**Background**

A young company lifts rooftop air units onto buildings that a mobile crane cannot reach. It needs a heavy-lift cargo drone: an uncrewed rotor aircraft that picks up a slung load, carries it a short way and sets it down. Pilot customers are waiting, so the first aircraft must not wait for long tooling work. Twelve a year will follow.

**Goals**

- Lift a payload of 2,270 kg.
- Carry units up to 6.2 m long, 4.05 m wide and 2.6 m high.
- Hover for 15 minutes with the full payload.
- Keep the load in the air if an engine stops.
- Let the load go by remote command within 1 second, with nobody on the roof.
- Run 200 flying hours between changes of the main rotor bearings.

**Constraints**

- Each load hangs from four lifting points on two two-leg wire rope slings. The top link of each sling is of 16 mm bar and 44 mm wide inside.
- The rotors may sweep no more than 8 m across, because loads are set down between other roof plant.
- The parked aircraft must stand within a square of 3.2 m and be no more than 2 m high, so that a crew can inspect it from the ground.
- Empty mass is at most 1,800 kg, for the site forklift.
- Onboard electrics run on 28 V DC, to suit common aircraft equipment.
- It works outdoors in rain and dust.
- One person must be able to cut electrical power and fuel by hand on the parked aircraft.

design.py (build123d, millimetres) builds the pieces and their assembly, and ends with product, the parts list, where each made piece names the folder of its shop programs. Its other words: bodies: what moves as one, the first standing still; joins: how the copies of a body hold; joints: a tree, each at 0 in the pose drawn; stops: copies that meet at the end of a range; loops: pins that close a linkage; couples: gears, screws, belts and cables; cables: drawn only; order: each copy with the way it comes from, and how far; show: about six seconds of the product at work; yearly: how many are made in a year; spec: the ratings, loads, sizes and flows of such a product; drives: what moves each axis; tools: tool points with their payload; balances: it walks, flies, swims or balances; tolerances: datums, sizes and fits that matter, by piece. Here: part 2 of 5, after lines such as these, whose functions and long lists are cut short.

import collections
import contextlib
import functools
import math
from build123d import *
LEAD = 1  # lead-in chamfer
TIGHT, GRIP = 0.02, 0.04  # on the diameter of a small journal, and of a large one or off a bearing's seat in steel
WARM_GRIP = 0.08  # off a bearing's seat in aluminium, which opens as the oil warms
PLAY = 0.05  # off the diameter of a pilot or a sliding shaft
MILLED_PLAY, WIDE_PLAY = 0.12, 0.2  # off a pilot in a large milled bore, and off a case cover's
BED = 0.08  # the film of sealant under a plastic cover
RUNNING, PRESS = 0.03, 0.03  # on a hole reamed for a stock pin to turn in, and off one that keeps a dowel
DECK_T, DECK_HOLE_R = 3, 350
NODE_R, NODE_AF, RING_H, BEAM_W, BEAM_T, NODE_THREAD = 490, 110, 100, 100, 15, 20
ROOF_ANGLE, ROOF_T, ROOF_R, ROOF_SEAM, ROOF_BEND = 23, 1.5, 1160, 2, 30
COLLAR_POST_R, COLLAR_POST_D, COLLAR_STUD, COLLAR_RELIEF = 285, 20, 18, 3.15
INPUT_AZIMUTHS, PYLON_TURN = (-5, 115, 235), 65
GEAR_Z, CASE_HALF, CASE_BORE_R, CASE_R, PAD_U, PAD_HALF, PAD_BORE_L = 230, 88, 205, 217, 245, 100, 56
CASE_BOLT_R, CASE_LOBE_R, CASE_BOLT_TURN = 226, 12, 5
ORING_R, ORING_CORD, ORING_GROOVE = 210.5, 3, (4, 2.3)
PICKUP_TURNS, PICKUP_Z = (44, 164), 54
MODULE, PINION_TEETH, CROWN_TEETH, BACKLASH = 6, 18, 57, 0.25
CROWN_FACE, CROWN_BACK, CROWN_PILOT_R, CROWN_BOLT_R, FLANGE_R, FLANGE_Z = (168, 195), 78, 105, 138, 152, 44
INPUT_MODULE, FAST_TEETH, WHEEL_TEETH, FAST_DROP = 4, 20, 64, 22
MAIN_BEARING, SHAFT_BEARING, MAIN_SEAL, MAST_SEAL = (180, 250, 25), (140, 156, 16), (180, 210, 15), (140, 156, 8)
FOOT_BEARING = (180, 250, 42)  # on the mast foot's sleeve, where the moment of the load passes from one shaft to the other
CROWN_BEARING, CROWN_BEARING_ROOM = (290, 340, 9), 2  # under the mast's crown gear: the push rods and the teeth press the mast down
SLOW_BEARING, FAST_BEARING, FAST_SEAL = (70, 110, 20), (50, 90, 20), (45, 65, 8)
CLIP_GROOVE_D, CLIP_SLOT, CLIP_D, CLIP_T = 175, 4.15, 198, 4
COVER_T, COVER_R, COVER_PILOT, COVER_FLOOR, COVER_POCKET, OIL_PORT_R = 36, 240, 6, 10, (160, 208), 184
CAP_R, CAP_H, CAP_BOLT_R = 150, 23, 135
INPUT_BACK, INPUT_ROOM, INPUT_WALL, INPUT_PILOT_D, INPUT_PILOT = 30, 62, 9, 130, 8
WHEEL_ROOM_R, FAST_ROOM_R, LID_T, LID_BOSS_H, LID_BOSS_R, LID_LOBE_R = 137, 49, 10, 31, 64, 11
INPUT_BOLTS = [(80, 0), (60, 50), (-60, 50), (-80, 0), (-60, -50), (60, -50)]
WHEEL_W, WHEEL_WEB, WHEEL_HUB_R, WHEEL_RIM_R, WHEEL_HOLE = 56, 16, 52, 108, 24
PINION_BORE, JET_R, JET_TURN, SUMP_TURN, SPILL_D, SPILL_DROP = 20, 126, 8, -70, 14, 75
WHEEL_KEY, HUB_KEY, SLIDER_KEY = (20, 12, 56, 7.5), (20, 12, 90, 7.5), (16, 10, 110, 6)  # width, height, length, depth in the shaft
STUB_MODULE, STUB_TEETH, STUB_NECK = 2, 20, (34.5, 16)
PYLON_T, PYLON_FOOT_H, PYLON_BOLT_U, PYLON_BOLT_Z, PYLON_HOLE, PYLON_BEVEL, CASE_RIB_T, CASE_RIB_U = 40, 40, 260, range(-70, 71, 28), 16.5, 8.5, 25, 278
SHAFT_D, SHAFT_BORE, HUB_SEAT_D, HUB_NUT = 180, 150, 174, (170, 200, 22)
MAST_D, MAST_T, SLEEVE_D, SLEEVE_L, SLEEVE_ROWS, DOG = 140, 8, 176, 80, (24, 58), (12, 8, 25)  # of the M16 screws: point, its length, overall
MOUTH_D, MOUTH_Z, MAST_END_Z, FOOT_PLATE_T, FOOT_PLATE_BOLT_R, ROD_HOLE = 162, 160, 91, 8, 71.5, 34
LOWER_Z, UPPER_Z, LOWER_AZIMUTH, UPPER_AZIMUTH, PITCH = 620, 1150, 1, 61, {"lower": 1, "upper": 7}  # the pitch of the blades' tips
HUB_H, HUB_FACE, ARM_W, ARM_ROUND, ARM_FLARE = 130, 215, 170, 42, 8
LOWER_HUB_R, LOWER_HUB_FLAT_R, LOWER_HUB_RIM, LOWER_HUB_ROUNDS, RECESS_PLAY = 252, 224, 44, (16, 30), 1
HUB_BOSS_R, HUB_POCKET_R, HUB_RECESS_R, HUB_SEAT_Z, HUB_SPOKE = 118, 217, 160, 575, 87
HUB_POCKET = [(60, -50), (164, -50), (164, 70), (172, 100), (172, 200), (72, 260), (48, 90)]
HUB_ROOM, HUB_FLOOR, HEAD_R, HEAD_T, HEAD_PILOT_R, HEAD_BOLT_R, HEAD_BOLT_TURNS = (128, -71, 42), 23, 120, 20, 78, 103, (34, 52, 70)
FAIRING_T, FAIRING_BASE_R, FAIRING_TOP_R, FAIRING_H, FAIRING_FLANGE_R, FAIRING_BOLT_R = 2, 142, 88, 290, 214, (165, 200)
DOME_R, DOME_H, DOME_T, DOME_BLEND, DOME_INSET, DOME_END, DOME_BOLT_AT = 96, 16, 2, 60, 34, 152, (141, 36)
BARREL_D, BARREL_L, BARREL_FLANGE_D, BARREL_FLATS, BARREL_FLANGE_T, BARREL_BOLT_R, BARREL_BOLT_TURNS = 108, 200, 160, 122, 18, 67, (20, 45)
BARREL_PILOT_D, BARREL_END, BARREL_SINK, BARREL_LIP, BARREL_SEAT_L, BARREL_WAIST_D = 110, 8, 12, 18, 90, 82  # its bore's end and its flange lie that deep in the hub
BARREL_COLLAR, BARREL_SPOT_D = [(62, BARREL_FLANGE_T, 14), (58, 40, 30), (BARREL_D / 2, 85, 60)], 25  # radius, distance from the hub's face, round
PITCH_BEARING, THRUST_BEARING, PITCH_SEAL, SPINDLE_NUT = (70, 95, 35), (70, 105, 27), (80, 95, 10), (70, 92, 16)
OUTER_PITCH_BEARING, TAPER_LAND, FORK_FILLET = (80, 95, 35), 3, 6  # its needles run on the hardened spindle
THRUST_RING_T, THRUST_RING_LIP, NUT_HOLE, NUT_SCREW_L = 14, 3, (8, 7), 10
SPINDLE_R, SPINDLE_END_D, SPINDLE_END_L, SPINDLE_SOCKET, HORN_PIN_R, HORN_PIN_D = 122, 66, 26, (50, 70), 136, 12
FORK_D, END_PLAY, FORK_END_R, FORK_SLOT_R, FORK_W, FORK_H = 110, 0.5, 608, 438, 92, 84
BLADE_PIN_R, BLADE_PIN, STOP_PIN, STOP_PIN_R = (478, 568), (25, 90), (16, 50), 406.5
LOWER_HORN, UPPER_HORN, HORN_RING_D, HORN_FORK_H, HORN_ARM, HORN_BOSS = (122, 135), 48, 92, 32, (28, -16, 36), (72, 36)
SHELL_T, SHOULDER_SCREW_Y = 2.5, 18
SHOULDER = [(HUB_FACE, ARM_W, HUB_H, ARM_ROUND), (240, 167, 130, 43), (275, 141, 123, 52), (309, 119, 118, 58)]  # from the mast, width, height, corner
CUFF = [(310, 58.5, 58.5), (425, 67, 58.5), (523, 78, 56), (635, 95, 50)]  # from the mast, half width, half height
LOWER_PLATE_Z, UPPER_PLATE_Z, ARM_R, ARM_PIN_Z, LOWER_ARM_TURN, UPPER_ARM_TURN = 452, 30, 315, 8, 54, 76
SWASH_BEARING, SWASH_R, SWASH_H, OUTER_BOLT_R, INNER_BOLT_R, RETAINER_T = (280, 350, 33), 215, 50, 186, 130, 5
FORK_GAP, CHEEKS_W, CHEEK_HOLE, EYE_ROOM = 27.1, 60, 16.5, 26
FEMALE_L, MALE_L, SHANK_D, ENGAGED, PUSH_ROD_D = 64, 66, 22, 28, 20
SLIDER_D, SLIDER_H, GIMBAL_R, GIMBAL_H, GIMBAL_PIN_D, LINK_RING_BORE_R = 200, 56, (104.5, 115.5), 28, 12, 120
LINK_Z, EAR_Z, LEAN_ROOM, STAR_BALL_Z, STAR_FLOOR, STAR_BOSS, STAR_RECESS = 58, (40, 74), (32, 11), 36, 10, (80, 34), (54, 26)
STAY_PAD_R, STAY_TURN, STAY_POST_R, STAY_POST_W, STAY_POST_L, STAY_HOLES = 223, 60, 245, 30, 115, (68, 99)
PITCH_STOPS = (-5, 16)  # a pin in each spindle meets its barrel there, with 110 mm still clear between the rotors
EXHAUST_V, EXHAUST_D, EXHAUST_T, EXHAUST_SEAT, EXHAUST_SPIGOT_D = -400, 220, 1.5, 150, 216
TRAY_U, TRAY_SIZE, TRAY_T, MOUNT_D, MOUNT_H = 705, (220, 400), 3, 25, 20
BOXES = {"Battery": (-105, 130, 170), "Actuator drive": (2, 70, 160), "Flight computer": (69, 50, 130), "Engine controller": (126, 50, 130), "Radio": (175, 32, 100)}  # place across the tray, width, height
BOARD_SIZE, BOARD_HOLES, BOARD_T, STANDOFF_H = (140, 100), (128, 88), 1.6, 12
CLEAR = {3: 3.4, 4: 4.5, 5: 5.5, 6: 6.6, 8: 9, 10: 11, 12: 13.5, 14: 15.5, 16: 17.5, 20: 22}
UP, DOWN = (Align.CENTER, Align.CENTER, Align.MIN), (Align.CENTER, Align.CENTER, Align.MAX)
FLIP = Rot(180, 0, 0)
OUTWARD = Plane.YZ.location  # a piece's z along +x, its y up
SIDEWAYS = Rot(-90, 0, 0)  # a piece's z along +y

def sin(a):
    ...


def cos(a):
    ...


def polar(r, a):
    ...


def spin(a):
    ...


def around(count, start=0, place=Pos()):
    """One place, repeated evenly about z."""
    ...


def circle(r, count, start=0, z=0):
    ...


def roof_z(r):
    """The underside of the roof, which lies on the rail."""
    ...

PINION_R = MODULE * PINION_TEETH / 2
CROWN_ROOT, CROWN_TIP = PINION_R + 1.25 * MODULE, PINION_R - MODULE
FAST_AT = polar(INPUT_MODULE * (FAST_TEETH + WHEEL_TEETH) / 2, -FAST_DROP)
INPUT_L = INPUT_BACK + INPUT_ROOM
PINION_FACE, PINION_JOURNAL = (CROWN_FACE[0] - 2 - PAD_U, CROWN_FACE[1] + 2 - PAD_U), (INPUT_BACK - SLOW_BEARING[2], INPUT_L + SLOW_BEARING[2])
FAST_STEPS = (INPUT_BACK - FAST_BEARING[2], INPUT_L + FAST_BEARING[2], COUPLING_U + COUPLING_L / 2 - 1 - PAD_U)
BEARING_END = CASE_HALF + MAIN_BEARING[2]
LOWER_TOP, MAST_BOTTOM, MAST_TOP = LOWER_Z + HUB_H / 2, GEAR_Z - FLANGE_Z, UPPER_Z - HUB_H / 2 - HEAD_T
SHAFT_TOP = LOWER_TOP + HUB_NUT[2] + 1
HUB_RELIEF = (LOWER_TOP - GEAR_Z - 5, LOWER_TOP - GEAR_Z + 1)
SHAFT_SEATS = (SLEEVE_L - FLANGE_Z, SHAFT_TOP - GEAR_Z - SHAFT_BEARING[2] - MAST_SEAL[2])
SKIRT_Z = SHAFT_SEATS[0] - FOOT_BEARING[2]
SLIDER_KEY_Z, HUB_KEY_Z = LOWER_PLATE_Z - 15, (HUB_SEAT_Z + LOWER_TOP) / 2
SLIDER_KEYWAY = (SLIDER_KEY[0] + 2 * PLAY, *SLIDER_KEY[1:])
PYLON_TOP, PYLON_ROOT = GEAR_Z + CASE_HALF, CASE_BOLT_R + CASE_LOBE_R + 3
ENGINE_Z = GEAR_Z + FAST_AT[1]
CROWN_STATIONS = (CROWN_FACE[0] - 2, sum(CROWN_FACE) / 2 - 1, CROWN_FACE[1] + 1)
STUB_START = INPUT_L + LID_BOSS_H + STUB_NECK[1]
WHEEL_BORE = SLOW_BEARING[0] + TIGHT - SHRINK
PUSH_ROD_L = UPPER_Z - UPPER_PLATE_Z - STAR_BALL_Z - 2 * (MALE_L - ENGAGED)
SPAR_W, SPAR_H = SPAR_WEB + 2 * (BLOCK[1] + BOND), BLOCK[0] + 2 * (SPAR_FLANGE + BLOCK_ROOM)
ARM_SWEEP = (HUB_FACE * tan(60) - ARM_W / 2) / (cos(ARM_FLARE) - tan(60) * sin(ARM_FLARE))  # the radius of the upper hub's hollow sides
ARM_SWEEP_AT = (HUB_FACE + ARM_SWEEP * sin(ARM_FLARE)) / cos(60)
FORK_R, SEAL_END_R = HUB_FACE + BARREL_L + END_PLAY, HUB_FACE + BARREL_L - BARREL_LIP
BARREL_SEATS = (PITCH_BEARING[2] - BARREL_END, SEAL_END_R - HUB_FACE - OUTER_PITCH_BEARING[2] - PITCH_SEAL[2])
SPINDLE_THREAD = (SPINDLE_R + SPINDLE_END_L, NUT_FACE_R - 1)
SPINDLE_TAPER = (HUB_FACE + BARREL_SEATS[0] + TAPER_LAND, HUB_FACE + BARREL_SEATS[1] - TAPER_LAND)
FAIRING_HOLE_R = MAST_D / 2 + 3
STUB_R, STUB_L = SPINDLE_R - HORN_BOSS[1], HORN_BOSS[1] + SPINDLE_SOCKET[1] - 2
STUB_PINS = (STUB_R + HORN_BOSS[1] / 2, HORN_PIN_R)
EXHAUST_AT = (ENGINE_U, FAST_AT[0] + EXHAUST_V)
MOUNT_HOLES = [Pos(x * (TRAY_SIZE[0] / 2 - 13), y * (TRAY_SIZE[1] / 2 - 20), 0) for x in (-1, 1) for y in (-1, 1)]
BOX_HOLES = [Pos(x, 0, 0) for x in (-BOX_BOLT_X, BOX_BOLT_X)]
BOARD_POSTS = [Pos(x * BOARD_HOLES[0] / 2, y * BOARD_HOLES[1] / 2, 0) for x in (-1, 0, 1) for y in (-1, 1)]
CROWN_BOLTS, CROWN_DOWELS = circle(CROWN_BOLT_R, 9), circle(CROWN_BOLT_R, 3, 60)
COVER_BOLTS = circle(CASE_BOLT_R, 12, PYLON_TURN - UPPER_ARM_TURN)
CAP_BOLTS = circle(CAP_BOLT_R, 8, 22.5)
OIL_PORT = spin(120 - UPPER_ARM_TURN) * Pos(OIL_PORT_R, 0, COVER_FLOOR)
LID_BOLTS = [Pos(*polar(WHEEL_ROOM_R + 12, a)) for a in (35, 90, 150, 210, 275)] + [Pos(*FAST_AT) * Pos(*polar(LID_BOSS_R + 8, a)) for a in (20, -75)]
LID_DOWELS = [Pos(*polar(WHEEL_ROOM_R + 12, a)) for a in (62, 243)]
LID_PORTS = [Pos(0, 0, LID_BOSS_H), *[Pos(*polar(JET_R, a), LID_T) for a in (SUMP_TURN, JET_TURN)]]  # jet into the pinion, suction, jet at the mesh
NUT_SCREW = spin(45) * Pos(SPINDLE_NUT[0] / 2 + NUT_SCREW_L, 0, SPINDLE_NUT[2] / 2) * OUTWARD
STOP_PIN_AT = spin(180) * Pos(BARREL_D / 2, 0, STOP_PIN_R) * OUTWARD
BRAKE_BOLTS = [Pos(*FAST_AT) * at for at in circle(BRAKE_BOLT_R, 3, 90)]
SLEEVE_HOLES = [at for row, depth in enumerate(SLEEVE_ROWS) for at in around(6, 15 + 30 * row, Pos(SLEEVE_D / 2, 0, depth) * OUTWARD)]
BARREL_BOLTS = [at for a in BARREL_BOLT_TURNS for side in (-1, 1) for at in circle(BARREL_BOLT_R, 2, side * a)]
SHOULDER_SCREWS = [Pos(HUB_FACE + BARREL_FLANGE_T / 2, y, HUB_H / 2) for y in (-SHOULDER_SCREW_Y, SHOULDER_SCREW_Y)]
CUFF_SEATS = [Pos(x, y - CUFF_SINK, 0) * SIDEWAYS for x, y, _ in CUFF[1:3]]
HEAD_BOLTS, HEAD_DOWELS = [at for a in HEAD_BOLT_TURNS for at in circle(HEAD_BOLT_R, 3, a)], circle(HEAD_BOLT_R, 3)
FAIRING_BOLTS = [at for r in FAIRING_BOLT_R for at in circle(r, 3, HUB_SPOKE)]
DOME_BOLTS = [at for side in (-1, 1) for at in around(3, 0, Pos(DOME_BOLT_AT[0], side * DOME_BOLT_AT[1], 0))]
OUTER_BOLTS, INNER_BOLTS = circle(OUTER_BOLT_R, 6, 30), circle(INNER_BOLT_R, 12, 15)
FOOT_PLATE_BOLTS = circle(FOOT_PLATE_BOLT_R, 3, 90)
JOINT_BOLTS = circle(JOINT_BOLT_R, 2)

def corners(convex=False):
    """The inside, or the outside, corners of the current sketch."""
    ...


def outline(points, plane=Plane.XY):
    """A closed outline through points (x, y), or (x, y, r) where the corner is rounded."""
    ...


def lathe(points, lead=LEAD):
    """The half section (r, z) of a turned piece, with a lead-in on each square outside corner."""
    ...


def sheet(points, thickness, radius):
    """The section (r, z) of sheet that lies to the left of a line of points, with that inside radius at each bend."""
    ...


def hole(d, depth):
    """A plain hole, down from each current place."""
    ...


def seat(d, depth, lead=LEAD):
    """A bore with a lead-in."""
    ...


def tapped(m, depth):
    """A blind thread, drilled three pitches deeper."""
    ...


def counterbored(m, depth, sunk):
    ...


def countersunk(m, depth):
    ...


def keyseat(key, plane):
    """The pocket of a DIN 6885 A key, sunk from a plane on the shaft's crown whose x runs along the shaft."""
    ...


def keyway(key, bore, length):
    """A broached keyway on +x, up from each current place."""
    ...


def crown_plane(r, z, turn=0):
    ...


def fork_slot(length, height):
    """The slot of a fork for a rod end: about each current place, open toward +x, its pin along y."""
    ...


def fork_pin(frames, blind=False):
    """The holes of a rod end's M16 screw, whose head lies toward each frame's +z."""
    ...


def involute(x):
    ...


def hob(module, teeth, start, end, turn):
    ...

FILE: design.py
def stack_height():
    return roof_z(math.hypot(*EXHAUST_AT)) + 12 - ENGINE_Z - EXHAUST_SEAT


def make_exhaust_stack():
    with BuildPart() as stack:
        Cylinder(EXHAUST_D / 2, 2 * stack_height(), align=UP)
        Cylinder(EXHAUST_D / 2 - EXHAUST_T, 2 * stack_height(), align=UP, mode=Mode.SUBTRACT)
        split(bisect_by=Plane((0, 0, stack_height()), z_dir=(sin(ROOF_ANGLE), 0, cos(ROOF_ANGLE))), keep=Keep.BOTTOM)
    return stack.part


def make_tray():
    with BuildPart() as tray:
        with BuildSketch():
            RectangleRounded(*TRAY_SIZE, 10)
            with Locations(*MOUNT_HOLES, *[Pos(0, y) * at for y, _, _ in BOXES.values() for at in BOX_HOLES]):
                Circle(CLEAR[6] / 2, mode=Mode.SUBTRACT)
            for y, width, _ in BOXES.values():
                with Locations((0, y)):
                    RectangleRounded(90, width - 16, 6, mode=Mode.SUBTRACT)
        extrude(amount=TRAY_T)
    return tray.part


def make_switch_board():
    """Switches the two hook releases, the rotor brake and the rim light."""
    with BuildPart() as board:
        with BuildSketch():
            Rectangle(*BOARD_SIZE)
            with Locations(*BOARD_POSTS):
                Circle(3.2 / 2, mode=Mode.SUBTRACT)
        extrude(amount=BOARD_T)
    return board.part


# ---------------------------------------------------------------- gearbox
def make_gear_case():
    """Three pads take the input cases, three ribs the pylons."""
    with BuildPart() as case:
        with BuildSketch():
            Circle(CASE_R)
            with Locations(*circle(CASE_BOLT_R - 6, 12, CASE_BOLT_TURN)):
                SlotCenterToCenter(12, 2 * CASE_LOBE_R)
            with Locations(*around(3)):
                Rectangle(PAD_U, 2 * PAD_HALF + 30, align=(Align.MIN, Align.CENTER))
            with Locations(*around(3, PYLON_TURN)):
                Rectangle(CASE_BOLT_R + CASE_LOBE_R + 2, PYLON_T, align=(Align.MIN, Align.CENTER))
            with Locations(*around(3, PYLON_TURN, Pos(0, -PYLON_T / 2))):
                Rectangle(CASE_RIB_U, CASE_RIB_T, align=(Align.MIN, Align.MAX))
            with Locations(*around(3, 0, Pos(*polar(CASE_BOLT_R, CASE_BOLT_TURN + 30)))):
                Rectangle(2 * CASE_LOBE_R, 30, align=(Align.CENTER, Align.MAX))
            fillet(corners(), 9.5)
        extrude(amount=CASE_HALF, both=True)
        for side in (Pos(), FLIP):
            with Locations(side * Pos(0, 0, CASE_HALF)):
                seat(2 * CASE_BORE_R, CASE_HALF)
            width, depth = ORING_GROOVE
            revolve(side * outline([(ORING_R + x * width / 2, CASE_HALF - z * depth) for x, z in ((-1, 0), (-1, 1), (1, 1), (1, 0))], Plane.XZ), Axis.Z, mode=Mode.SUBTRACT)
            with Locations(*[at * side * Pos(0, 0, CASE_HALF) for at in circle(CASE_BOLT_R, 12, CASE_BOLT_TURN)]):
                tapped(8, 18)
        pads = around(3, 0, Pos(PAD_U, 0, 0) * OUTWARD)
        with Locations(*pads):
            seat(INPUT_PILOT_D, PAD_BORE_L)
            with Locations((0, -SPILL_DROP)):  # oil runs off into the input case
                hole(SPILL_D, PAD_BORE_L)
        with Locations(*[pad * Pos(*at) for pad in pads for at in INPUT_BOLTS]):
            tapped(12, 26)
        with Locations(*[at for z in PYLON_BOLT_Z for at in around(3, PYLON_TURN, Pos(PYLON_BOLT_U, -PYLON_T / 2 + 5, z) * SIDEWAYS)]):
            hole(16, CASE_RIB_T + 10)
        with Locations(*[spin(a) * Pos(CASE_R, 0, PICKUP_Z) * OUTWARD for a in PICKUP_TURNS]):
            hole(12, 20)
    return case.part


def make_case_cover():
    """Carries a main bearing, and on its three ears the actuators of the far swashplate. The groove of the bottom cover takes the crown bearing."""
    ear = [(COVER_R - 30, -58), (ARM_R - 30, -CHEEKS_W / 2), (ARM_R + 18, -CHEEKS_W / 2, 6)]
    ears = around(3, 0, Pos(ARM_R, 0, COVER_T / 2))
    with BuildPart() as cover:
        with BuildSketch():
            Circle(COVER_R)
            with Locations(*around(3)):
                add(outline(ear + [(p[0], -p[1], *p[2:]) for p in ear[::-1]]))
            fillet(corners(), 20)
        extrude(amount=COVER_T)
        revolve(lathe([(0, -COVER_PILOT), (CASE_BORE_R - WIDE_PLAY / 2, -COVER_PILOT), (CASE_BORE_R - WIDE_PLAY / 2, 4), (0, 4)]), Axis.Z)
        with Locations((0, 0, COVER_T)):
            seat(2 * CAP_R, COVER_T - MAIN_BEARING[2])
        with Locations((0, 0, MAIN_BEARING[2])):
            seat(MAIN_BEARING[1] - WARM_GRIP, MAIN_BEARING[2])
            hole(MAIN_BEARING[1] - 16, COVER_T)
        with BuildSketch(Plane.XY.offset(CROWN_BACK - CASE_HALF)):
            Circle((CROWN_BEARING[1] + WIDE_PLAY) / 2)
            Circle((CROWN_BEARING[0] - CROWN_BEARING_ROOM) / 2, mode=Mode.SUBTRACT)
        extrude(amount=CROWN_BEARING[2], mode=Mode.SUBTRACT)
        with BuildSketch(Plane.XY.offset(COVER_FLOOR)):
            Circle(COVER_POCKET[1])
            Circle(COVER_POCKET[0], mode=Mode.SUBTRACT)
            for turn, width in ((0, 60), (60, 16)):
                with Locations(*around(3, turn)):
                    Rectangle(COVER_R, width, align=(Align.MIN, Align.CENTER), mode=Mode.SUBTRACT)
            fillet(corners(convex=True), 10)
        extrude(amount=COVER_T, mode=Mode.SUBTRACT)
        with Locations(*ears):
            fork_slot(60, COVER_T)
        fork_pin([at * SIDEWAYS for at in ears])
        with Locations(*[at * Pos(0, 0, COVER_T) for at in COVER_BOLTS]):
            counterbored(8, COVER_T, 16)
        with Locations(*[at * Pos(0, 0, MAIN_BEARING[2]) for at in CAP_BOLTS]):
            tapped(8, 18)
        with Locations(OIL_PORT):
            hole(16, COVER_T)
        with Locations(Pos(STAY_POST_R, 0, 0) * FLIP):
            counterbored(10, COVER_T, 11)
    return cover.part


def seal_cap_section():
    bearing_r, seal_r, outer = MAIN_BEARING[1] / 2 - 8, MAIN_SEAL[1] / 2, CAP_R - MILLED_PLAY / 2
    floor = CAP_H - MAIN_SEAL[2]
    return lathe([(bearing_r, 0), (outer, 0), (outer, CAP_H), (seal_r, CAP_H), (seal_r, floor), (seal_r - 8, floor), (seal_r - 8, floor - 2.5), (bearing_r, floor - 2.5)], 0.5)


def make_seal_cap():
    with BuildPart() as cap:
        revolve(seal_cap_section(), Axis.Z)
        with Locations(*[at * Pos(0, 0, CAP_H) for at in CAP_BOLTS]):
            counterbored(8, CAP_H, 9)
    return cap.part


def crown_gap(r):
    """Half the width of a crown gear's gap at radius r, at its root and at its tip: the rack that the pinion rolls on there."""
    rolling = r * PINION_TEETH / CROWN_TEETH
    alpha = math.acos(PINION_R * cos(20) / rolling)
    half = rolling * (math.pi / 2 / PINION_TEETH + involute(math.radians(20)) - involute(alpha)) + BACKLASH
    return [half - (height - rolling) * math.tan(alpha) for height in (CROWN_ROOT, CROWN_TIP)]


def crown_section():
    web, top, (inner, outer) = CROWN_BACK - CROWN_ROOT, CROWN_BACK - CROWN_TIP, CROWN_FACE
    return outline([(CROWN_PILOT_R, 0), (outer, 0), (outer, top), (inner, top), (inner, web), (CROWN_PILOT_R, web)], Plane.XZ)


def make_crown_gear():
    """A face gear, teeth up, with a gap on +x."""
    web, top = CROWN_BACK - CROWN_ROOT, CROWN_BACK - CROWN_TIP
    with BuildPart() as crown:
        revolve(crown_section(), Axis.Z)
        stations = []
        for r in CROWN_STATIONS:
            root, tip = crown_gap(r)
            stations.append(outline([(-root, web), (root, web), (tip, top), (-tip, top)], Plane.YZ.offset(r)).face().outer_wire())
        with Locations(*around(CROWN_TEETH)):
            add(Solid.make_loft(stations, ruled=True), mode=Mode.SUBTRACT)
        with Locations((0, 0, web)):
            seat(2 * CROWN_PILOT_R, web)
        for d, places in ((12, CROWN_BOLTS), (12 - PRESS, CROWN_DOWELS)):
            with Locations(*[at * Pos(0, 0, web) for at in places]):
                hole(d, web)
    return crown.part


def gear_end(face, end):
    """The outside of either shaft from its crown gear's flange through the main bearing, heights from the pinions' axes."""
    journal, land, pilot, groove = (SHAFT_D + GRIP) / 2, SHAFT_D / 2, CROWN_PILOT_R - PLAY / 2, CLIP_GROOVE_D / 2
    return [(FLANGE_R, face), (FLANGE_R, CROWN_ROOT), (pilot, CROWN_ROOT), (pilot, CROWN_BACK), (land + 8, CROWN_BACK), (land + 8, CASE_HALF), (journal, CASE_HALF),
            (journal, BEARING_END, 0), (groove, BEARING_END), (groove, BEARING_END + CLIP_SLOT), (land, BEARING_END + CLIP_SLOT, 0), (land, end)]


def flange_holes(face, turn):
    for d, places in ((CLEAR[12], CROWN_BOLTS), (12, CROWN_DOWELS)):
        with Locations(*[turn * at * Pos(0, 0, CROWN_ROOT) for at in places]):
            hole(d, CROWN_ROOT - face)


def rotor_shaft_section():
    bore, seat_r, thread = SHAFT_BORE / 2, HUB_SEAT_D / 2 - PLAY / 2, HUB_NUT[0] / 2
    bearing, foot = ((size[1] - GRIP) / 2 for size in (SHAFT_BEARING, FOOT_BEARING))
    (relief, threaded), top = HUB_RELIEF, SHAFT_TOP - GEAR_Z
    hub_end = [(seat_r, HUB_SEAT_Z - GEAR_Z), (seat_r, relief), (thread - 2.2, relief), (thread - 2.2, threaded), (thread, threaded), (thread, top)]  # M170 x 3
    inside = [(bearing, top), (bearing, SHAFT_SEATS[1]), (bore, SHAFT_SEATS[1]), (bore, FLANGE_Z)]
    skirt = [(foot - 8, FLANGE_Z, 4), (foot - 8, SHAFT_SEATS[0]), (foot, SHAFT_SEATS[0]), (foot, SKIRT_Z)]
    return lathe(gear_end(SKIRT_Z, HUB_SEAT_Z - GEAR_Z) + hub_end + inside + skirt, 0.5)


def make_rotor_shaft():
    """The lower rotor's shaft, its first blade on +x. The skirt under its flange holds the foot bearing."""
    with BuildPart() as shaft:
        revolve(rotor_shaft_section(), Axis.Z)
        flange_holes(SKIRT_Z, spin(INPUT_AZIMUTHS[0] - LOWER_AZIMUTH))
        keyseat(SLIDER_KEY, crown_plane(SHAFT_D / 2, SLIDER_KEY_Z - GEAR_Z, HUB_SPOKE))
        for k in range(3):
            keyseat(HUB_KEY, crown_plane(HUB_SEAT_D / 2, HUB_KEY_Z - GEAR_Z, HUB_SPOKE + 120 * k))
    return shaft.part


def sleeve_holes(frame):
    with Locations(*[frame * at for at in SLEEVE_HOLES]):
        Cylinder(16 / 2, 48, mode=Mode.SUBTRACT)


def mast_foot_section():
    socket, journal, mouth, ledge, end = MAST_D / 2, (FOOT_BEARING[0] + GRIP) / 2, MOUTH_D / 2, GEAR_Z - MOUTH_Z, GEAR_Z - MAST_END_Z
    bore, top, shoulder = socket - MAST_T, FLANGE_Z - SLEEVE_L, FOOT_BEARING[0] / 2 + 8
    sleeve = [(socket, top), (journal, top), (journal, -SKIRT_Z), (shoulder, -SKIRT_Z), (shoulder, FLANGE_Z, 4)]
    return lathe(gear_end(FLANGE_Z, end) + [(mouth, end), (mouth, ledge), (bore, ledge), (bore, FLANGE_Z), (socket, FLANGE_Z)] + sleeve, 0.5)


def make_mast_foot():
    """Drawn upside down, like the rotor shaft's end."""
    with BuildPart() as foot:
        revolve(mast_foot_section(), Axis.Z)
        flange_holes(FLANGE_Z, spin(UPPER_AZIMUTH - INPUT_AZIMUTHS[0]))
        sleeve_holes(Pos(0, 0, FLANGE_Z) * FLIP)
        with Locations(*[FLIP * at * FLIP * Pos(0, 0, GEAR_Z - MOUTH_Z) for at in FOOT_PLATE_BOLTS]):
            tapped(6, 15)
    return foot.part


def make_mast():
    length = MAST_TOP - MAST_BOTTOM
    with BuildPart() as mast:
        Cylinder(MAST_D / 2 - PLAY, length, align=UP)
        Cylinder(MAST_D / 2 - MAST_T, length, align=UP, mode=Mode.SUBTRACT)
        with Locations(*[end * at for end in (Pos(), Pos(0, 0, length) * FLIP) for at in SLEEVE_HOLES]):
            hole(DOG[0] + RUNNING, 32)
    return mast.part


def mast_head_section():
    socket, sleeve, bore, pilot = MAST_D / 2, SLEEVE_D / 2, MAST_D / 2 - MAST_T, HEAD_PILOT_R - MILLED_PLAY / 2
    return lathe([(socket, -SLEEVE_L), (sleeve, -SLEEVE_L), (sleeve, 0, 4), (HEAD_R, 0), (HEAD_R, HEAD_T), (pilot, HEAD_T), (pilot, HEAD_T + 8), (bore, HEAD_T + 8), (bore, 0), (socket, 0)])


def make_mast_head():
    with BuildPart() as head:
        revolve(mast_head_section(), Axis.Z)
        sleeve_holes(FLIP)
        for d, places in ((CLEAR[12], HEAD_BOLTS), (12 - PRESS, HEAD_DOWELS)):
            with Locations(*[at * Pos(0, 0, HEAD_T) for at in places]):
                hole(d, HEAD_T)
    return head.part


def input_outline():
    """Of the input case and its lid: a wall round both gears, with a lobe at each screw and dowel."""
    with BuildSketch() as sketch:
        Circle(WHEEL_ROOM_R + INPUT_WALL)
        with Locations(FAST_AT):
            Circle(FAST_ROOM_R + INPUT_WALL + 8)
        fillet(corners(), 40)
        with Locations(*LID_BOLTS, *LID_DOWELS):
            Circle(LID_LOBE_R)
        fillet(corners(), 10)
    return sketch.sketch


def bearing_pocket(bearing, relief, grip=WARM_GRIP):
    """A bearing's seat, and under it room for the inner ring."""
    seat(bearing[1] - grip, bearing[2])
    hole(bearing[1] - 12, bearing[2] + relief)


def make_input_case():
    with BuildPart() as case:
        extrude(input_outline(), INPUT_L)
        revolve(lathe([(0, -INPUT_PILOT), ((INPUT_PILOT_D - MILLED_PLAY) / 2, -INPUT_PILOT), ((INPUT_PILOT_D - MILLED_PLAY) / 2, 4), (0, 4)]), Axis.Z)
        with BuildSketch(Plane.XY.offset(INPUT_BACK)):
            Circle(WHEEL_ROOM_R)
            with Locations(FAST_AT):
                Circle(FAST_ROOM_R)
            fillet(corners(), 10)
        extrude(amount=INPUT_ROOM, mode=Mode.SUBTRACT)
        with Locations((0, 0, INPUT_BACK)):
            bearing_pocket(SLOW_BEARING, INPUT_BACK)
        with Locations((*FAST_AT, INPUT_BACK)):
            bearing_pocket(FAST_BEARING, 3, -GRIP)
        with Locations(*[(*at, INPUT_BACK) for at in INPUT_BOLTS]):
            counterbored(12, INPUT_BACK, 13)
        with Locations(*[at * Pos(0, 0, INPUT_L) for at in LID_BOLTS]):
            tapped(8, 18)
        with Locations(*[at * Pos(0, 0, INPUT_L) for at in LID_DOWELS]):
            hole(8 - PRESS, 14)
        with Locations((0, -SPILL_DROP, INPUT_BACK)):
            hole(SPILL_D, INPUT_BACK)
    return case.part


def make_input_lid():
    with BuildPart() as lid:
        extrude(input_outline(), LID_T)
        with Locations((0, 0), FAST_AT):
            Cylinder(LID_BOSS_R, LID_BOSS_H, align=UP)
        with Locations(FLIP):
            bearing_pocket(SLOW_BEARING, 3)
        with Locations(Pos(*FAST_AT) * FLIP):
            bearing_pocket(FAST_BEARING, 2)
            hole(FAST_SEAL[1], LID_BOSS_H)
        for d, places in ((CLEAR[8], LID_BOLTS), (8 + RUNNING, LID_DOWELS)):
            with Locations(*[at * Pos(0, 0, LID_T) for at in places]):
                hole(d, LID_T)
        with Locations(*[at * Pos(0, 0, LID_BOSS_H) for at in BRAKE_BOLTS]):
            tapped(6, 15)
        with Locations(*LID_PORTS):
            hole(16, LID_T)
    return lid.part


def pinion_section():
    tip, journal, (start, end) = PINION_R + MODULE, (SLOW_BEARING[0] + TIGHT) / 2, PINION_FACE
    shoulder, last = PINION_JOURNAL
    return lathe([(PINION_BORE / 2, start, 0), (tip, start), (tip, end), (journal + 5, end, 3), (journal + 5, shoulder), (journal, shoulder), (journal, last), (PINION_BORE / 2, last, 0)])


def make_pinion():
    """Runs between the two crown gears, a tooth up and a tooth down; oil comes to them through its bore."""
    with BuildPart() as pinion:
        revolve(pinion_section(), Axis.Z)
        hob(MODULE, PINION_TEETH, *PINION_FACE, 0)
        keyseat(WHEEL_KEY, crown_plane(SLOW_BEARING[0] / 2, INPUT_BACK + INPUT_ROOM / 2))
    return pinion.part


def wheel_section():
    tip, bore, step = INPUT_MODULE * (WHEEL_TEETH / 2 + 1), WHEEL_BORE / 2, (INPUT_ROOM - WHEEL_W) / 2
    return lathe([(bore, 0), (bore + 7, 0), (bore + 7, step), (tip, step), (tip, step + WHEEL_W), (bore + 7, step + WHEEL_W), (bore + 7, INPUT_ROOM), (bore, INPUT_ROOM)], 0.5)


def make_input_wheel():
    with BuildPart() as wheel:
        revolve(wheel_section(), Axis.Z)
        for side in (1, -1):
            with BuildSketch(Plane.XY.offset((INPUT_ROOM + side * WHEEL_WEB) / 2)):
                Circle(WHEEL_RIM_R)
                Circle(WHEEL_HUB_R, mode=Mode.SUBTRACT)
            extrude(amount=side * WHEEL_W, mode=Mode.SUBTRACT)
        with Locations(*circle(INPUT_BOLTS[0][0], 6, 30, INPUT_ROOM)):  # the case's screws are reached through these
            hole(WHEEL_HOLE, INPUT_ROOM)
        keyway(WHEEL_KEY, SLOW_BEARING[0], INPUT_ROOM)
        hob(INPUT_MODULE, WHEEL_TEETH, 0, INPUT_ROOM, -FAST_DROP)
    return wheel.part


def fast_pinion_section():
    tip, journal, bonded, land = INPUT_MODULE * (FAST_TEETH / 2 + 1), (FAST_BEARING[0] + TIGHT) / 2, (FAST_BEARING[0] - GRIP) / 2, FAST_SEAL[0] / 2
    (start, step, end), stub, neck, mouth = FAST_STEPS, STUB_MODULE * (STUB_TEETH / 2 + 1), STUB_NECK[0] / 2, INPUT_L + LID_BOSS_H
    gear = [(journal, INPUT_BACK), (journal + 5, INPUT_BACK), (journal + 5, INPUT_BACK + 1), (tip, INPUT_BACK + 1), (tip, INPUT_L - 1), (journal + 5, INPUT_L - 1), (journal + 5, INPUT_L), (bonded, INPUT_L)]
    return lathe([(0, start), (journal, start), *gear, (bonded, step), (land, step), (land, mouth), (neck, mouth), (neck, STUB_START), (stub, STUB_START), (stub, end), (0, end)])


def make_fast_pinion():
    """Its toothed stub takes the gear coupling, and the brake."""
    with BuildPart() as pinion:
        revolve(fast_pinion_section(), Axis.Z)
        hob(INPUT_MODULE, FAST_TEETH, INPUT_BACK, INPUT_L, 180 - FAST_DROP + 180 / FAST_TEETH)
        hob(STUB_MODULE, STUB_TEETH, STUB_START, FAST_STEPS[2], 0)
    return pinion.part


def make_pylon():
    """Carries the lift from the gear case to a node of the load ring. x is the distance from the mast, y the height."""
    root, low, toe, sole = PYLON_ROOT, GEAR_Z - CASE_HALF, NODE_R + 24, DECK_T
    with BuildPart() as pylon:
        shape = [(root, low), (ARM_R + 30, low, 30), (NODE_R - 70, sole), (toe, sole), (toe, sole + PYLON_FOOT_H), (NODE_R - 26, sole + PYLON_FOOT_H, 10), (NODE_R - 26, low, 60), (ARM_R, PYLON_TOP, 20), (root, PYLON_TOP)]
        extrude(outline(shape), PYLON_T / 2, both=True)
        extrude(outline([(296, low + 28, 10), (366, low + 28, 10), (436, 50, 10), (436, low - 8, 30), (296, PYLON_TOP - 24, 10)]), PYLON_T, both=True, mode=Mode.SUBTRACT)
        chamfer(edges().filter_by(Axis.Y).group_by(Axis.X)[0].sort_by(Axis.Z)[-1], PYLON_BEVEL)
        with Locations(*[(PYLON_BOLT_U, GEAR_Z + z, PYLON_T / 2) for z in PYLON_BOLT_Z]):
            hole(PYLON_HOLE, PYLON_T)
        with Locations(Pos(NODE_R, sole + PYLON_FOOT_H) * SIDEWAYS):
            hole(CLEAR[NODE_THREAD], PYLON_FOOT_H)
        with Locations(Pos(COLLAR_POST_R, PYLON_TOP) * SIDEWAYS):
            tapped(10, COLLAR_STUD + 2)
    return pylon.part

# ---------------------------------------------------------------- pitch controls
def make_swash_ring():
    """The fixed ring of either swashplate, about the middle of its bearing."""
    low, top = -SWASH_BEARING[2] / 2, SWASH_H - SWASH_BEARING[2] / 2
    arm = [(SWASH_R - 50, -80), (ARM_R - 30, -CHEEKS_W / 2), (ARM_R + 18, -CHEEKS_W / 2, 6)]
    forks = around(3, 0, Pos(ARM_R, 0, ARM_PIN_Z))
    with BuildPart() as ring:
        with BuildSketch(Plane.XY.offset(low)):
            Circle(SWASH_R)
            with Locations(*around(3)):
                add(outline(arm + [(p[0], -p[1], *p[2:]) for p in arm[::-1]]))
            with Locations(spin(STAY_TURN)):
                Rectangle(STAY_PAD_R, 30, align=(Align.MIN, Align.CENTER))
            fillet(corners(), 8)
        extrude(amount=SWASH_H)
        with Locations(Pos(0, 0, low) * FLIP):
            bearing_pocket(SWASH_BEARING, SWASH_H)
        with Locations(*forks):
            fork_slot(60, 2 * SWASH_H)
        fork_pin([at * Rot(90, 0, 0) for at in forks])
        with Locations(*[at * Pos(0, 0, low) * FLIP for at in OUTER_BOLTS]):
            tapped(6, 14)
        with Locations(spin(STAY_TURN) * Pos(STAY_PAD_R, 0, ARM_PIN_Z) * OUTWARD):
            tapped(16, 26)
    return ring.part


def retainer(inner, outer, bolts):
    with BuildPart() as ring:
        with BuildSketch():
            Circle(outer)
            Circle(inner, mode=Mode.SUBTRACT)
            with Locations(*bolts):
                Circle(CLEAR[6] / 2, mode=Mode.SUBTRACT)
        extrude(amount=RETAINER_T)
    return ring.part


def make_outer_retainer():
    return retainer(SWASH_BEARING[1] / 2 - 6, OUTER_BOLT_R + 11, OUTER_BOLTS)


def make_inner_retainer():
    return retainer(LINK_RING_BORE_R, SWASH_BEARING[0] / 2 + 6, INNER_BOLTS)


def make_link_ring():
    """The turning ring of the lower rotor's swashplate, with a fork for each pitch link."""
    x, y = LOWER_HORN
    journal, half = SWASH_BEARING[0] / 2, SWASH_BEARING[2] / 2
    forks = around(3, 0, Pos(x, y, LINK_Z) * spin(90))
    with BuildPart() as ring:
        revolve(lathe([(LINK_RING_BORE_R, -half), (journal, -half), (journal, half), (journal + 6, half), (journal + 6, EAR_Z[0], 0), (LINK_RING_BORE_R, EAR_Z[0], 0)], 0.5), Axis.Z)
        with BuildSketch(Plane.XY.offset(EAR_Z[0])):
            Circle(journal + 6)
            with Locations(*around(3)):
                add(outline([(x - CHEEKS_W / 2, 40), (x + CHEEKS_W / 2 - 22, 40), (x + CHEEKS_W / 2, y - 36, 20), (x + CHEEKS_W / 2, y + 18, 8), (x - CHEEKS_W / 2, y + 18, 8)]))
            fillet(corners(), 8)
            Circle(LINK_RING_BORE_R, mode=Mode.SUBTRACT)
        extrude(amount=EAR_Z[1] - EAR_Z[0])
        with Locations(*forks):
            fork_slot(60, 2 * (LINK_Z - EAR_Z[0]))
        with BuildSketch(Plane.XY.offset(LINK_Z + LEAN_ROOM[1])):  # room for the link to lean
            with Locations(*around(3, 0, Pos(x, y + 30 - EYE_ROOM))):
                RectangleRounded(LEAN_ROOM[0], 60, 6)
        extrude(amount=EYE_ROOM, mode=Mode.SUBTRACT)
        fork_pin([at * Rot(90, 0, 0) for at in forks])
        with Locations(*[at * Pos(0, 0, -half) * FLIP for at in INNER_BOLTS]):
            tapped(6, 14)
        with Locations(*around(2, HUB_SPOKE, Pos(journal + 1, 0, 0) * OUTWARD)):
            hole(GIMBAL_PIN_D - PRESS, 24)
    return ring.part


def make_gimbal_ring():
    """Its pads bear on the slider along y, and on the link ring along x."""
    inner, outer = GIMBAL_R
    with BuildPart() as ring:
        with BuildSketch():
            Circle(outer)
            Rectangle(2 * (LINK_RING_BORE_R - 1), 22)
            with BuildSketch(mode=Mode.SUBTRACT):
                Circle(inner)
                Rectangle(2 * inner, SLIDER_D + 0.4, mode=Mode.INTERSECT)
                fillet(vertices(), 16)
        extrude(amount=GIMBAL_H / 2, both=True)
        fillet([edge for edge in edges().filter_by(Axis.Z) if edge.is_interior and edge.center().length > inner + 1], 3.5)
        for turn, d in ((0, GIMBAL_PIN_D + RUNNING), (90, GIMBAL_PIN_D - PRESS)):
            with Locations(*around(2, turn, Pos(LINK_RING_BORE_R, 0, 0) * OUTWARD)):
                hole(d, 24)
    return ring.part


def slider_section():
    bore = SHAFT_D / 2 + PLAY
    return lathe([(bore, -SLIDER_H / 2), (SLIDER_D / 2, -SLIDER_H / 2), (SLIDER_D / 2, SLIDER_H / 2), (bore, SLIDER_H / 2)])


def make_slider():
    with BuildPart() as slider:
        revolve(slider_section(), Axis.Z)
        with Locations((0, 0, -SLIDER_H / 2)):
            keyway(SLIDER_KEYWAY, SHAFT_D, SLIDER_H)
        with Locations(*around(2, 90, Pos(SLIDER_D / 2, 0, 0) * OUTWARD)):
            hole(GIMBAL_PIN_D + RUNNING, 14)
    return slider.part


def star_section():
    journal, half, boss = SWASH_BEARING[0] / 2, SWASH_BEARING[2] / 2, STAR_BOSS[0] / 2
    recess, floor, top = STAR_RECESS[0] / 2, -STAR_RECESS[1], STAR_BALL_Z + 16
    under = [(0, -STAR_BOSS[1]), (boss, -STAR_BOSS[1]), (journal - 20, -half - 8), (journal + 6, -half - 8), (journal + 6, -half), (journal, -half), (journal, half)]
    return lathe(under + [(UPPER_HORN * 1.5, half), (UPPER_HORN * 1.5, top), (recess, top), (recess, floor), (0, floor)], 0.5)


def make_star():
    """The turning ring of the upper rotor's swashplate, with a fork for each push rod."""
    half = SWASH_BEARING[2] / 2
    forks = around(3, -90, Pos(UPPER_HORN, 0, STAR_BALL_Z))
    with BuildPart() as star:
        revolve(star_section(), Axis.Z)
        with BuildSketch(Plane.XY.offset(STAR_FLOOR)):
            Circle(LINK_RING_BORE_R)
            with Locations(*[spin(a) * Pos(UPPER_HORN, side * (CHEEKS_W + FORK_GAP) / 4) for a in (-90, 30, 150) for side in (-1, 1)]):
                Rectangle(32, (CHEEKS_W - FORK_GAP) / 2, mode=Mode.SUBTRACT)
        extrude(amount=STAR_BALL_Z + 16 - STAR_FLOOR, mode=Mode.SUBTRACT)
        fork_pin([at * SIDEWAYS for at in forks])
        with Locations(*[at * Pos(0, 0, half) for at in INNER_BOLTS]):
            tapped(6, 14)
        with Locations(*[at * Pos(0, 0, -STAR_RECESS[1]) for at in JOINT_BOLTS]):
            hole(CLEAR[6], 10)
    return star.part


def make_foot_plate():
    """Closes the mast's foot and drives the star."""
    with BuildPart() as plate:
        with BuildSketch():
            Circle(MOUTH_D / 2 - 0.2)
            with Locations(*circle(UPPER_HORN, 3, -90)):
                Circle(ROD_HOLE / 2, mode=Mode.SUBTRACT)
            with Locations(*FOOT_PLATE_BOLTS, *JOINT_BOLTS):
                Circle(CLEAR[6] / 2, mode=Mode.SUBTRACT)
        extrude(amount=FOOT_PLATE_T)
    return plate.part


def make_stay_post():
    """One hole serves the upper cover, the other the lower."""
    with BuildPart() as post:
        Box(STAY_POST_W, STAY_POST_W, STAY_POST_L, align=UP)
        with Locations(FLIP):
            tapped(10, 24)
        with Locations(*[Pos(STAY_POST_W / 2, 0, z) * OUTWARD for z in STAY_HOLES]):
            hole(16, STAY_POST_W)
    return post.part


def make_push_rod():
    with BuildPart() as rod:
        Cylinder(PUSH_ROD_D / 2, PUSH_ROD_L, align=UP)
        with Locations(FLIP, Pos(0, 0, PUSH_ROD_L)):
            tapped(16, ENGAGED + 4)
    return rod.part


def make_lower_horn():
    """About the pitch axis, x from the mast: a ring on the spindle's end, and a fork behind the blade."""
    x, y = LOWER_HORN
    with BuildPart() as horn:
        with BuildSketch(Plane.YZ.offset(SPINDLE_R)):
            Circle(HORN_RING_D / 2)
            web = [(20, 30), (y - 48, HORN_FORK_H / 2), (y - 40, HORN_FORK_H / 2)]
            add(outline([(u, -v) for u, v in web] + web[::-1]))
            fillet(corners(), 16)
        extrude(amount=SPINDLE_END_L)
        with Locations((x, y - 13, 0)):
            Box(CHEEKS_W, 58, HORN_FORK_H)
        with Locations(Pos(x, y, 0) * spin(90)):
            fork_slot(60, HORN_FORK_H)
        fork_pin([Pos(x, y, 0) * Rot(0, -90, 0)])
        with Locations(Pos(SPINDLE_R + SPINDLE_END_L, 0, 0) * OUTWARD):
            seat(SPINDLE_END_D, SPINDLE_END_L)
        with Locations(Pos(HORN_PIN_R, 0, 0) * Rot(-PITCH["lower"], 0, 0)):
            Cylinder((HORN_PIN_D - PRESS) / 2, HORN_RING_D + 2, mode=Mode.SUBTRACT)
    return horn.part


def make_upper_horn():
    """A crank on the spindle's stub, which reaches in over the mast's bore."""
    width, low, high = HORN_ARM
    near, far = width / 2 - UPPER_HORN, -width / 2 - UPPER_HORN
    with BuildPart() as horn:
        with BuildSketch(Plane.YZ.offset(STUB_R - 10)):
            Circle(HORN_BOSS[0] / 2)
            add(outline([(far, low), (0, low), (0, high), (far, high)]))
            fillet(corners(), 10)
        extrude(amount=HORN_BOSS[1] + 10, dir=(1, 0, 0))
        with Locations((-CHEEKS_W / 2, far, low)):
            Box(STUB_R + CHEEKS_W / 2, width, high - low, align=Align.MIN)
        extrude(outline([(-CHEEKS_W, near), (STUB_R, near, 10), (STUB_R, HORN_RING_D), (-CHEEKS_W, HORN_RING_D)]), HORN_RING_D, both=True, mode=Mode.SUBTRACT)
        with BuildSketch(Plane.XZ.offset(UPPER_HORN)):
            with Locations((0, -2)):
                RectangleRounded(FORK_GAP, 2 * EYE_ROOM, 6)
        extrude(amount=width / 2, both=True, mode=Mode.SUBTRACT)
        fork_pin([Pos(0, -UPPER_HORN, 0) * Rot(0, -90, 0)], blind=True)
        with Locations(Pos(SPINDLE_R, 0, 0) * OUTWARD):
            seat(SPINDLE_SOCKET[0], STUB_L / 2)
        with Locations(Pos(STUB_PINS[0], 0, 0) * Rot(PITCH["upper"], 0, 0)):
            Cylinder((HORN_PIN_D + RUNNING) / 2, HORN_RING_D, mode=Mode.SUBTRACT)
    return horn.part


def stub_section():
    r = SPINDLE_SOCKET[0] / 2 - PLAY / 2
    return lathe([(0, STUB_R), (r, STUB_R), (r, STUB_R + STUB_L), (0, STUB_R + STUB_L)])


def make_horn_stub():
    with BuildPart() as stub:
        revolve(stub_section(), Axis.Z)
        for r, d in zip(STUB_PINS, (HORN_PIN_D + RUNNING, HORN_PIN_D - PRESS)):
            with Locations(Pos(0, 0, r) * SIDEWAYS):
                Cylinder(d / 2, SPINDLE_END_D, mode=Mode.SUBTRACT)
    return stub.part


# ---------------------------------------------------------------- rotor heads
def flange_room():
    """The pocket in a hub's face that a barrel's flange is sunk in."""
    with BuildSketch() as room:
        RectangleRounded(ARM_W - 2 * SHELL_T, HUB_H - 2 * SHELL_T, ARM_ROUND - SHELL_T)
    return room.sketch


def barrel_seats(depth):
    floors = around(3, 0, Pos(HUB_FACE - BARREL_SINK, 0, 0) * OUTWARD)
    for floor in floors:
        extrude(floor * flange_room(), BARREL_SINK + 1, mode=Mode.SUBTRACT)
    with Locations(*floors):
        seat(BARREL_PILOT_D, depth - BARREL_SINK, 0.5)
    with Locations(*[floor * at for floor in floors for at in BARREL_BOLTS]):
        tapped(16, 27)


def lens_section():
    half = [(LOWER_HUB_R, LOWER_HUB_RIM / 2, LOWER_HUB_ROUNDS[1]), (LOWER_HUB_FLAT_R, HUB_H / 2, LOWER_HUB_ROUNDS[0]), (0, HUB_H / 2, 0)]
    return outline(half + [(r, -z, corner) for r, z, corner in half[::-1]], Plane.XZ)


def lower_hub_pockets():
    """Room for each horn and its link, and the seat on the shaft."""
    with BuildSketch() as pocket:
        add(outline(HUB_POCKET))
        Circle(HUB_POCKET_R, mode=Mode.INTERSECT)
        Circle(HUB_BOSS_R, mode=Mode.SUBTRACT)
        fillet(corners(convex=True), 16)
    with BuildPart() as pockets:
        for turn in around(3):
            extrude(turn * pocket.sketch, HUB_H, both=True)
        with Locations((0, 0, HUB_SEAT_Z - LOWER_Z)):
            Cylinder(HUB_RECESS_R, HUB_H, align=DOWN)
        Cylinder(HUB_SEAT_D / 2, 2 * HUB_H)
    return pockets.part


def make_lower_hub():
    """A low round disc, with a recess in its rim for each arm."""
    pockets = lower_hub_pockets()
    with BuildPart() as hub:
        revolve(lens_section(), Axis.Z)
        with BuildSketch(*[Plane(at) for at in around(3, 0, Pos(HUB_FACE, 0, 0) * OUTWARD)]):
            RectangleRounded(ARM_W + 2 * RECESS_PLAY, HUB_H + 2 * RECESS_PLAY, ARM_ROUND + RECESS_PLAY)
        extrude(amount=LOWER_HUB_R - HUB_FACE + 1, mode=Mode.SUBTRACT)
        add(pockets, mode=Mode.SUBTRACT)
        with Locations(Pos(0, 0, HUB_SEAT_Z - LOWER_Z) * FLIP):
            seat(HUB_SEAT_D, HUB_H, 0.5)
        with Locations(*around(3, HUB_SPOKE, Pos(0, 0, -HUB_H / 2))):
            keyway(HUB_KEY, HUB_SEAT_D, HUB_H)
        barrel_seats(HUB_FACE - SPINDLE_THREAD[0])
        with Locations(*[at * Pos(0, 0, HUB_H / 2) for at in FAIRING_BOLTS]):
            tapped(6, 14)
    return hub.part


def trefoil(end, inset=0):
    """Three arms that end at a distance from the mast, and a hollow side from each to the next."""
    with BuildSketch() as plan:
        RegularPolygon(end, 3, major_radius=False, rotation=60)
        with Locations(*circle(ARM_SWEEP_AT, 3, 60)):
            Circle(ARM_SWEEP + inset, mode=Mode.SUBTRACT)
    return plan.sketch


def horn_room():
    end, low, high = HUB_ROOM
    with BuildSketch() as room:
        Circle(HEAD_PILOT_R + 4)
        with Locations(*around(3, 0, Pos(0, low))):
            Rectangle(end, high - low, align=Align.MIN)
        fillet(corners(convex=True), 10)
    return room.sketch


def make_upper_hub():
    """Its rounded sides run out into the three arms."""
    with BuildPart() as hub:
        extrude(trefoil(HUB_FACE), HUB_H / 2, both=True)
        fillet(edges().filter_by(GeomType.CIRCLE), ARM_ROUND)
        extrude(Pos(0, 0, HUB_FLOOR - HUB_H / 2) * horn_room(), HUB_H, mode=Mode.SUBTRACT)
        under = Pos(0, 0, -HUB_H / 2)
        with Locations(under * FLIP):
            seat(2 * HEAD_PILOT_R, HUB_FLOOR)
        barrel_seats(BARREL_SEAT_L)
        with Locations(*[under * at * FLIP for at in HEAD_BOLTS]):
            tapped(12, 28)
        with Locations(*[under * at * FLIP for at in HEAD_DOWELS]):
            hole(12, HUB_FLOOR)
        with Locations(*[at * Pos(0, 0, HUB_H / 2) for at in DOME_BOLTS]):
            tapped(5, 10)
    return hub.part


def fairing_section():
    return sheet([(FAIRING_HOLE_R, FAIRING_H - FAIRING_T), (FAIRING_TOP_R, FAIRING_H - FAIRING_T), (FAIRING_BASE_R, 0), (FAIRING_FLANGE_R, 0)], FAIRING_T, 4 * FAIRING_T)


def make_mast_fairing():
    with BuildPart() as fairing:
        revolve(fairing_section(), Axis.Z)
        with Locations(*[at * Pos(0, 0, FAIRING_T) for at in FAIRING_BOLTS]):
            hole(CLEAR[6], FAIRING_T)
    return fairing.part


def dome_section(lift, back):
    """A low crown that blends into a flat brim, that far above the sheet's underside; closed at a height."""
    crown = (DOME_R**2 + DOME_H**2) / (2 * DOME_H) - DOME_BLEND
    slope = math.degrees(math.asin(DOME_R / (crown + DOME_BLEND)))
    blend = ((crown + lift) * sin(slope), DOME_H - crown + (crown + lift) * cos(slope))
    with BuildSketch(Plane.XZ) as section:
        with BuildLine():
            RadiusArc((0, DOME_H + lift), blend, crown + lift)
            RadiusArc(blend, (DOME_R, lift), lift - DOME_BLEND)
            Polyline((DOME_R, lift), (HUB_FACE, lift), (HUB_FACE, back), (0, back), (0, DOME_H + lift))
        make_face()
    return section.sketch


def dome_outline():
    with BuildSketch() as plan:
        add(trefoil(DOME_END, DOME_INSET))
        fillet(vertices(), 16)
    return plan.sketch


def make_hub_dome():
    with BuildPart() as dome:
        revolve(dome_section(DOME_T, -DOME_H), Axis.Z)
        revolve(dome_section(0, -DOME_H), Axis.Z, mode=Mode.SUBTRACT)
        extrude(dome_outline(), 2 * DOME_H, both=True, mode=Mode.INTERSECT)
        with Locations(*[at * Pos(0, 0, DOME_T) for at in DOME_BOLTS]):
            hole(CLEAR[5], DOME_T)
    return dome.part


def barrel_section():
    bore, waist, pilot, flange = (PITCH_BEARING[1] - GRIP) / 2, BARREL_WAIST_D / 2, BARREL_PILOT_D / 2, BARREL_FLANGE_D / 2
    inboard, outboard = BARREL_SEATS
    return lathe([(bore, -BARREL_END), (pilot, -BARREL_END), (pilot, -BARREL_SINK), (flange, -BARREL_SINK), (flange, BARREL_FLANGE_T), *BARREL_COLLAR, (BARREL_D / 2, BARREL_L),
                  (bore, BARREL_L), (bore, outboard), (waist + 3, outboard), (waist, outboard - 10), (waist, inboard), (bore, inboard)])


def make_barrel():
    """Holds the bearings of one blade, from the hub's face outward. The stop pin runs in one notch of its lip on the upper rotor, in the other on the lower."""
    middle, swing = sum(PITCH_STOPS) / 2, (PITCH_STOPS[1] - PITCH_STOPS[0]) / 2
    notch = (BARREL_D - STOP_PIN[0] / 5) * sin(swing) + STOP_PIN[0] * cos(swing)
    with BuildPart() as barrel:
        revolve(barrel_section(), Axis.Z)
        Box(2 * BARREL_FLANGE_D, BARREL_FLATS, 3 * BARREL_L, mode=Mode.INTERSECT)
        with Locations(*[spin(side * (90 + middle) + 90) * Pos(BARREL_D / 2, 0, BARREL_L) for side in (-1, 1)]):
            Box(BARREL_D / 2, notch, BARREL_LIP - END_PLAY, align=DOWN, mode=Mode.SUBTRACT)
        with Locations(*[at * Pos(0, 0, BARREL_FLANGE_T) for at in BARREL_BOLTS]):
            hole(CLEAR[16], BARREL_FLANGE_T + BARREL_SINK)
            Cylinder(BARREL_SPOT_D / 2, BARREL_L, align=UP, mode=Mode.SUBTRACT)
        with Locations(*[Pos(at.position.Y, BARREL_FLATS / 2, at.position.X - HUB_FACE) * SIDEWAYS for at in SHOULDER_SCREWS]):
            tapped(4, 8)
    return barrel.part


def thrust_ring_section():
    bore, washer, outside = THRUST_BEARING[0] / 2 + 2, THRUST_BEARING[1] / 2 + PLAY, (BARREL_PILOT_D - WIDE_PLAY) / 2
    relief = [(bore + 5, THRUST_RING_T), (bore + 5, THRUST_RING_T - 1), (bore, THRUST_RING_T - 1)]
    return lathe([(bore, 0), (washer, 0), (washer, -THRUST_RING_LIP), (outside, -THRUST_RING_LIP), (outside, THRUST_RING_T), *relief], 0.5)


def make_thrust_ring():
    """Backs the thrust bearing's washer, on the barrel's end, and centres the barrel in the hub."""
    with BuildPart() as ring:
        revolve(thrust_ring_section(), Axis.Z)
    return ring.part


def spindle_section():
    socket, end, journal, collar = SPINDLE_SOCKET[0] / 2, SPINDLE_END_D / 2 - PLAY / 2, (PITCH_BEARING[0] + TIGHT) / 2, OUTER_PITCH_BEARING[0] / 2
    (thread, relief), floor = SPINDLE_THREAD, SPINDLE_R + SPINDLE_SOCKET[1]
    nut = SPINDLE_NUT[0] / 2
    nut_end = [(nut, thread), (nut, relief), (nut - 1.5, relief), (nut - 1.5, relief + 4.15), (journal, relief + 4.15)]  # M70 x 2
    fork_end = [(journal, SPINDLE_TAPER[0]), (collar, SPINDLE_TAPER[1]), (collar, FORK_R, FORK_FILLET), (FORK_D / 2, FORK_R), (FORK_D / 2, FORK_END_R), (0, FORK_END_R)]
    return lathe([(0, floor), (socket, floor), (socket, SPINDLE_R), (end, SPINDLE_R), (end, thread), *nut_end, *fork_end])


def make_spindle():
    """z is the distance from the mast, x runs along the chord toward the nose. The stop pin stands aft, clear of the flapping stress."""
    length = FORK_END_R - FORK_R
    with BuildPart() as spindle:
        revolve(spindle_section(), Axis.Z)
        with BuildSketch(Plane.XY.offset(FORK_R - FORK_FILLET)):
            Circle(FORK_D)
            Rectangle(FORK_W, FORK_H, mode=Mode.SUBTRACT)
        extrude(amount=length + FORK_FILLET, mode=Mode.SUBTRACT)
        with BuildSketch(Plane.XZ):
            with Locations((0, FORK_SLOT_R + length / 2)):
                RectangleRounded(SPAR_W + WIDE_PLAY, length, 10)
        extrude(amount=FORK_D, both=True, mode=Mode.SUBTRACT)
        with Locations(*[Pos(FORK_W / 2, 0, r) * OUTWARD for r in BLADE_PIN_R]):
            hole(BLADE_PIN[0] - PRESS, FORK_W)
        with Locations(*[half * Pos(FORK_W / 2, 0, at.position.X) * OUTWARD for half in around(2) for at in CUFF_SEATS]):
            tapped(5, 12)
        with Locations(STOP_PIN_AT):
            hole(STOP_PIN[0] - PRESS, STOP_PIN[1] + 1)
        with Locations(Pos(0, 0, HORN_PIN_R) * SIDEWAYS):
            Cylinder(HORN_PIN_D / 2, SPINDLE_END_D, mode=Mode.SUBTRACT)
    return spindle.part


def spindle_nut_section(crest=0):
    """M70 x 2; crest is how far the thread stands in from its major diameter."""
    (bore, outside, width), lead = SPINDLE_NUT, LEAD / 2
    inside = [(bore / 2 + lead, width), (bore / 2 - crest, width - lead - crest), (bore / 2 - crest, lead + crest), (bore / 2 + lead, 0)]
    return lathe([(bore / 2 + 5, 0), (outside / 2, 2), (outside / 2, width), *inside])


def make_spindle_nut():
    """Carries the blade's pull on its narrow face, z = 0."""
    bore, outside, width = SPINDLE_NUT
    with BuildPart() as nut:
        revolve(spindle_nut_section(), Axis.Z)
        with Locations(*around(4, 0, Pos(outside / 2, 0, width / 2) * OUTWARD)):
            hole(*NUT_HOLE)
        with Locations(NUT_SCREW):
            Cylinder(3, 3 * NUT_SCREW_L, mode=Mode.SUBTRACT)
    return nut.part


def shoulder(inset):
    """An arm from the hub's face to its cuff, that far under the skin; x from the mast."""
    sections = []
    for x, width, height, corner in SHOULDER:
        with BuildSketch(Plane.YZ.offset(x)) as section:
            RectangleRounded(width - 2 * inset, height - 2 * inset, corner - inset)
        sections.append(section.sketch)
    with BuildPart() as body:
        loft(sections)
    return body.part


def make_arm_fairing():
    """Carries the hub's shape on over the barrel's flange and screws; two pads lie on the flange's flats."""
    outside, inside = shoulder(0), shoulder(SHELL_T)
    with BuildPart() as fairing:
        add(outside)
        add(inside, mode=Mode.SUBTRACT)
        with Locations(*[side * Pos(HUB_FACE, 0, BARREL_FLATS / 2 + BED) for side in (Pos(), FLIP)]):
            Box(BARREL_FLANGE_T, 3 * SHOULDER_SCREW_Y, SHELL_T, align=(Align.MIN, Align.CENTER, Align.MIN))
        with Locations(*SHOULDER_SCREWS):
            countersunk(4, 2 * SHELL_T)
    return fairing.part


def cuff_body(inset):
    sections = []
    for x, width, height in CUFF:
        with BuildSketch(Plane.YZ.offset(x)) as section:
            Ellipse(width - inset, height - inset)
        sections.append(section.sketch)
    with BuildPart() as body:
        loft(sections)
    return body.part
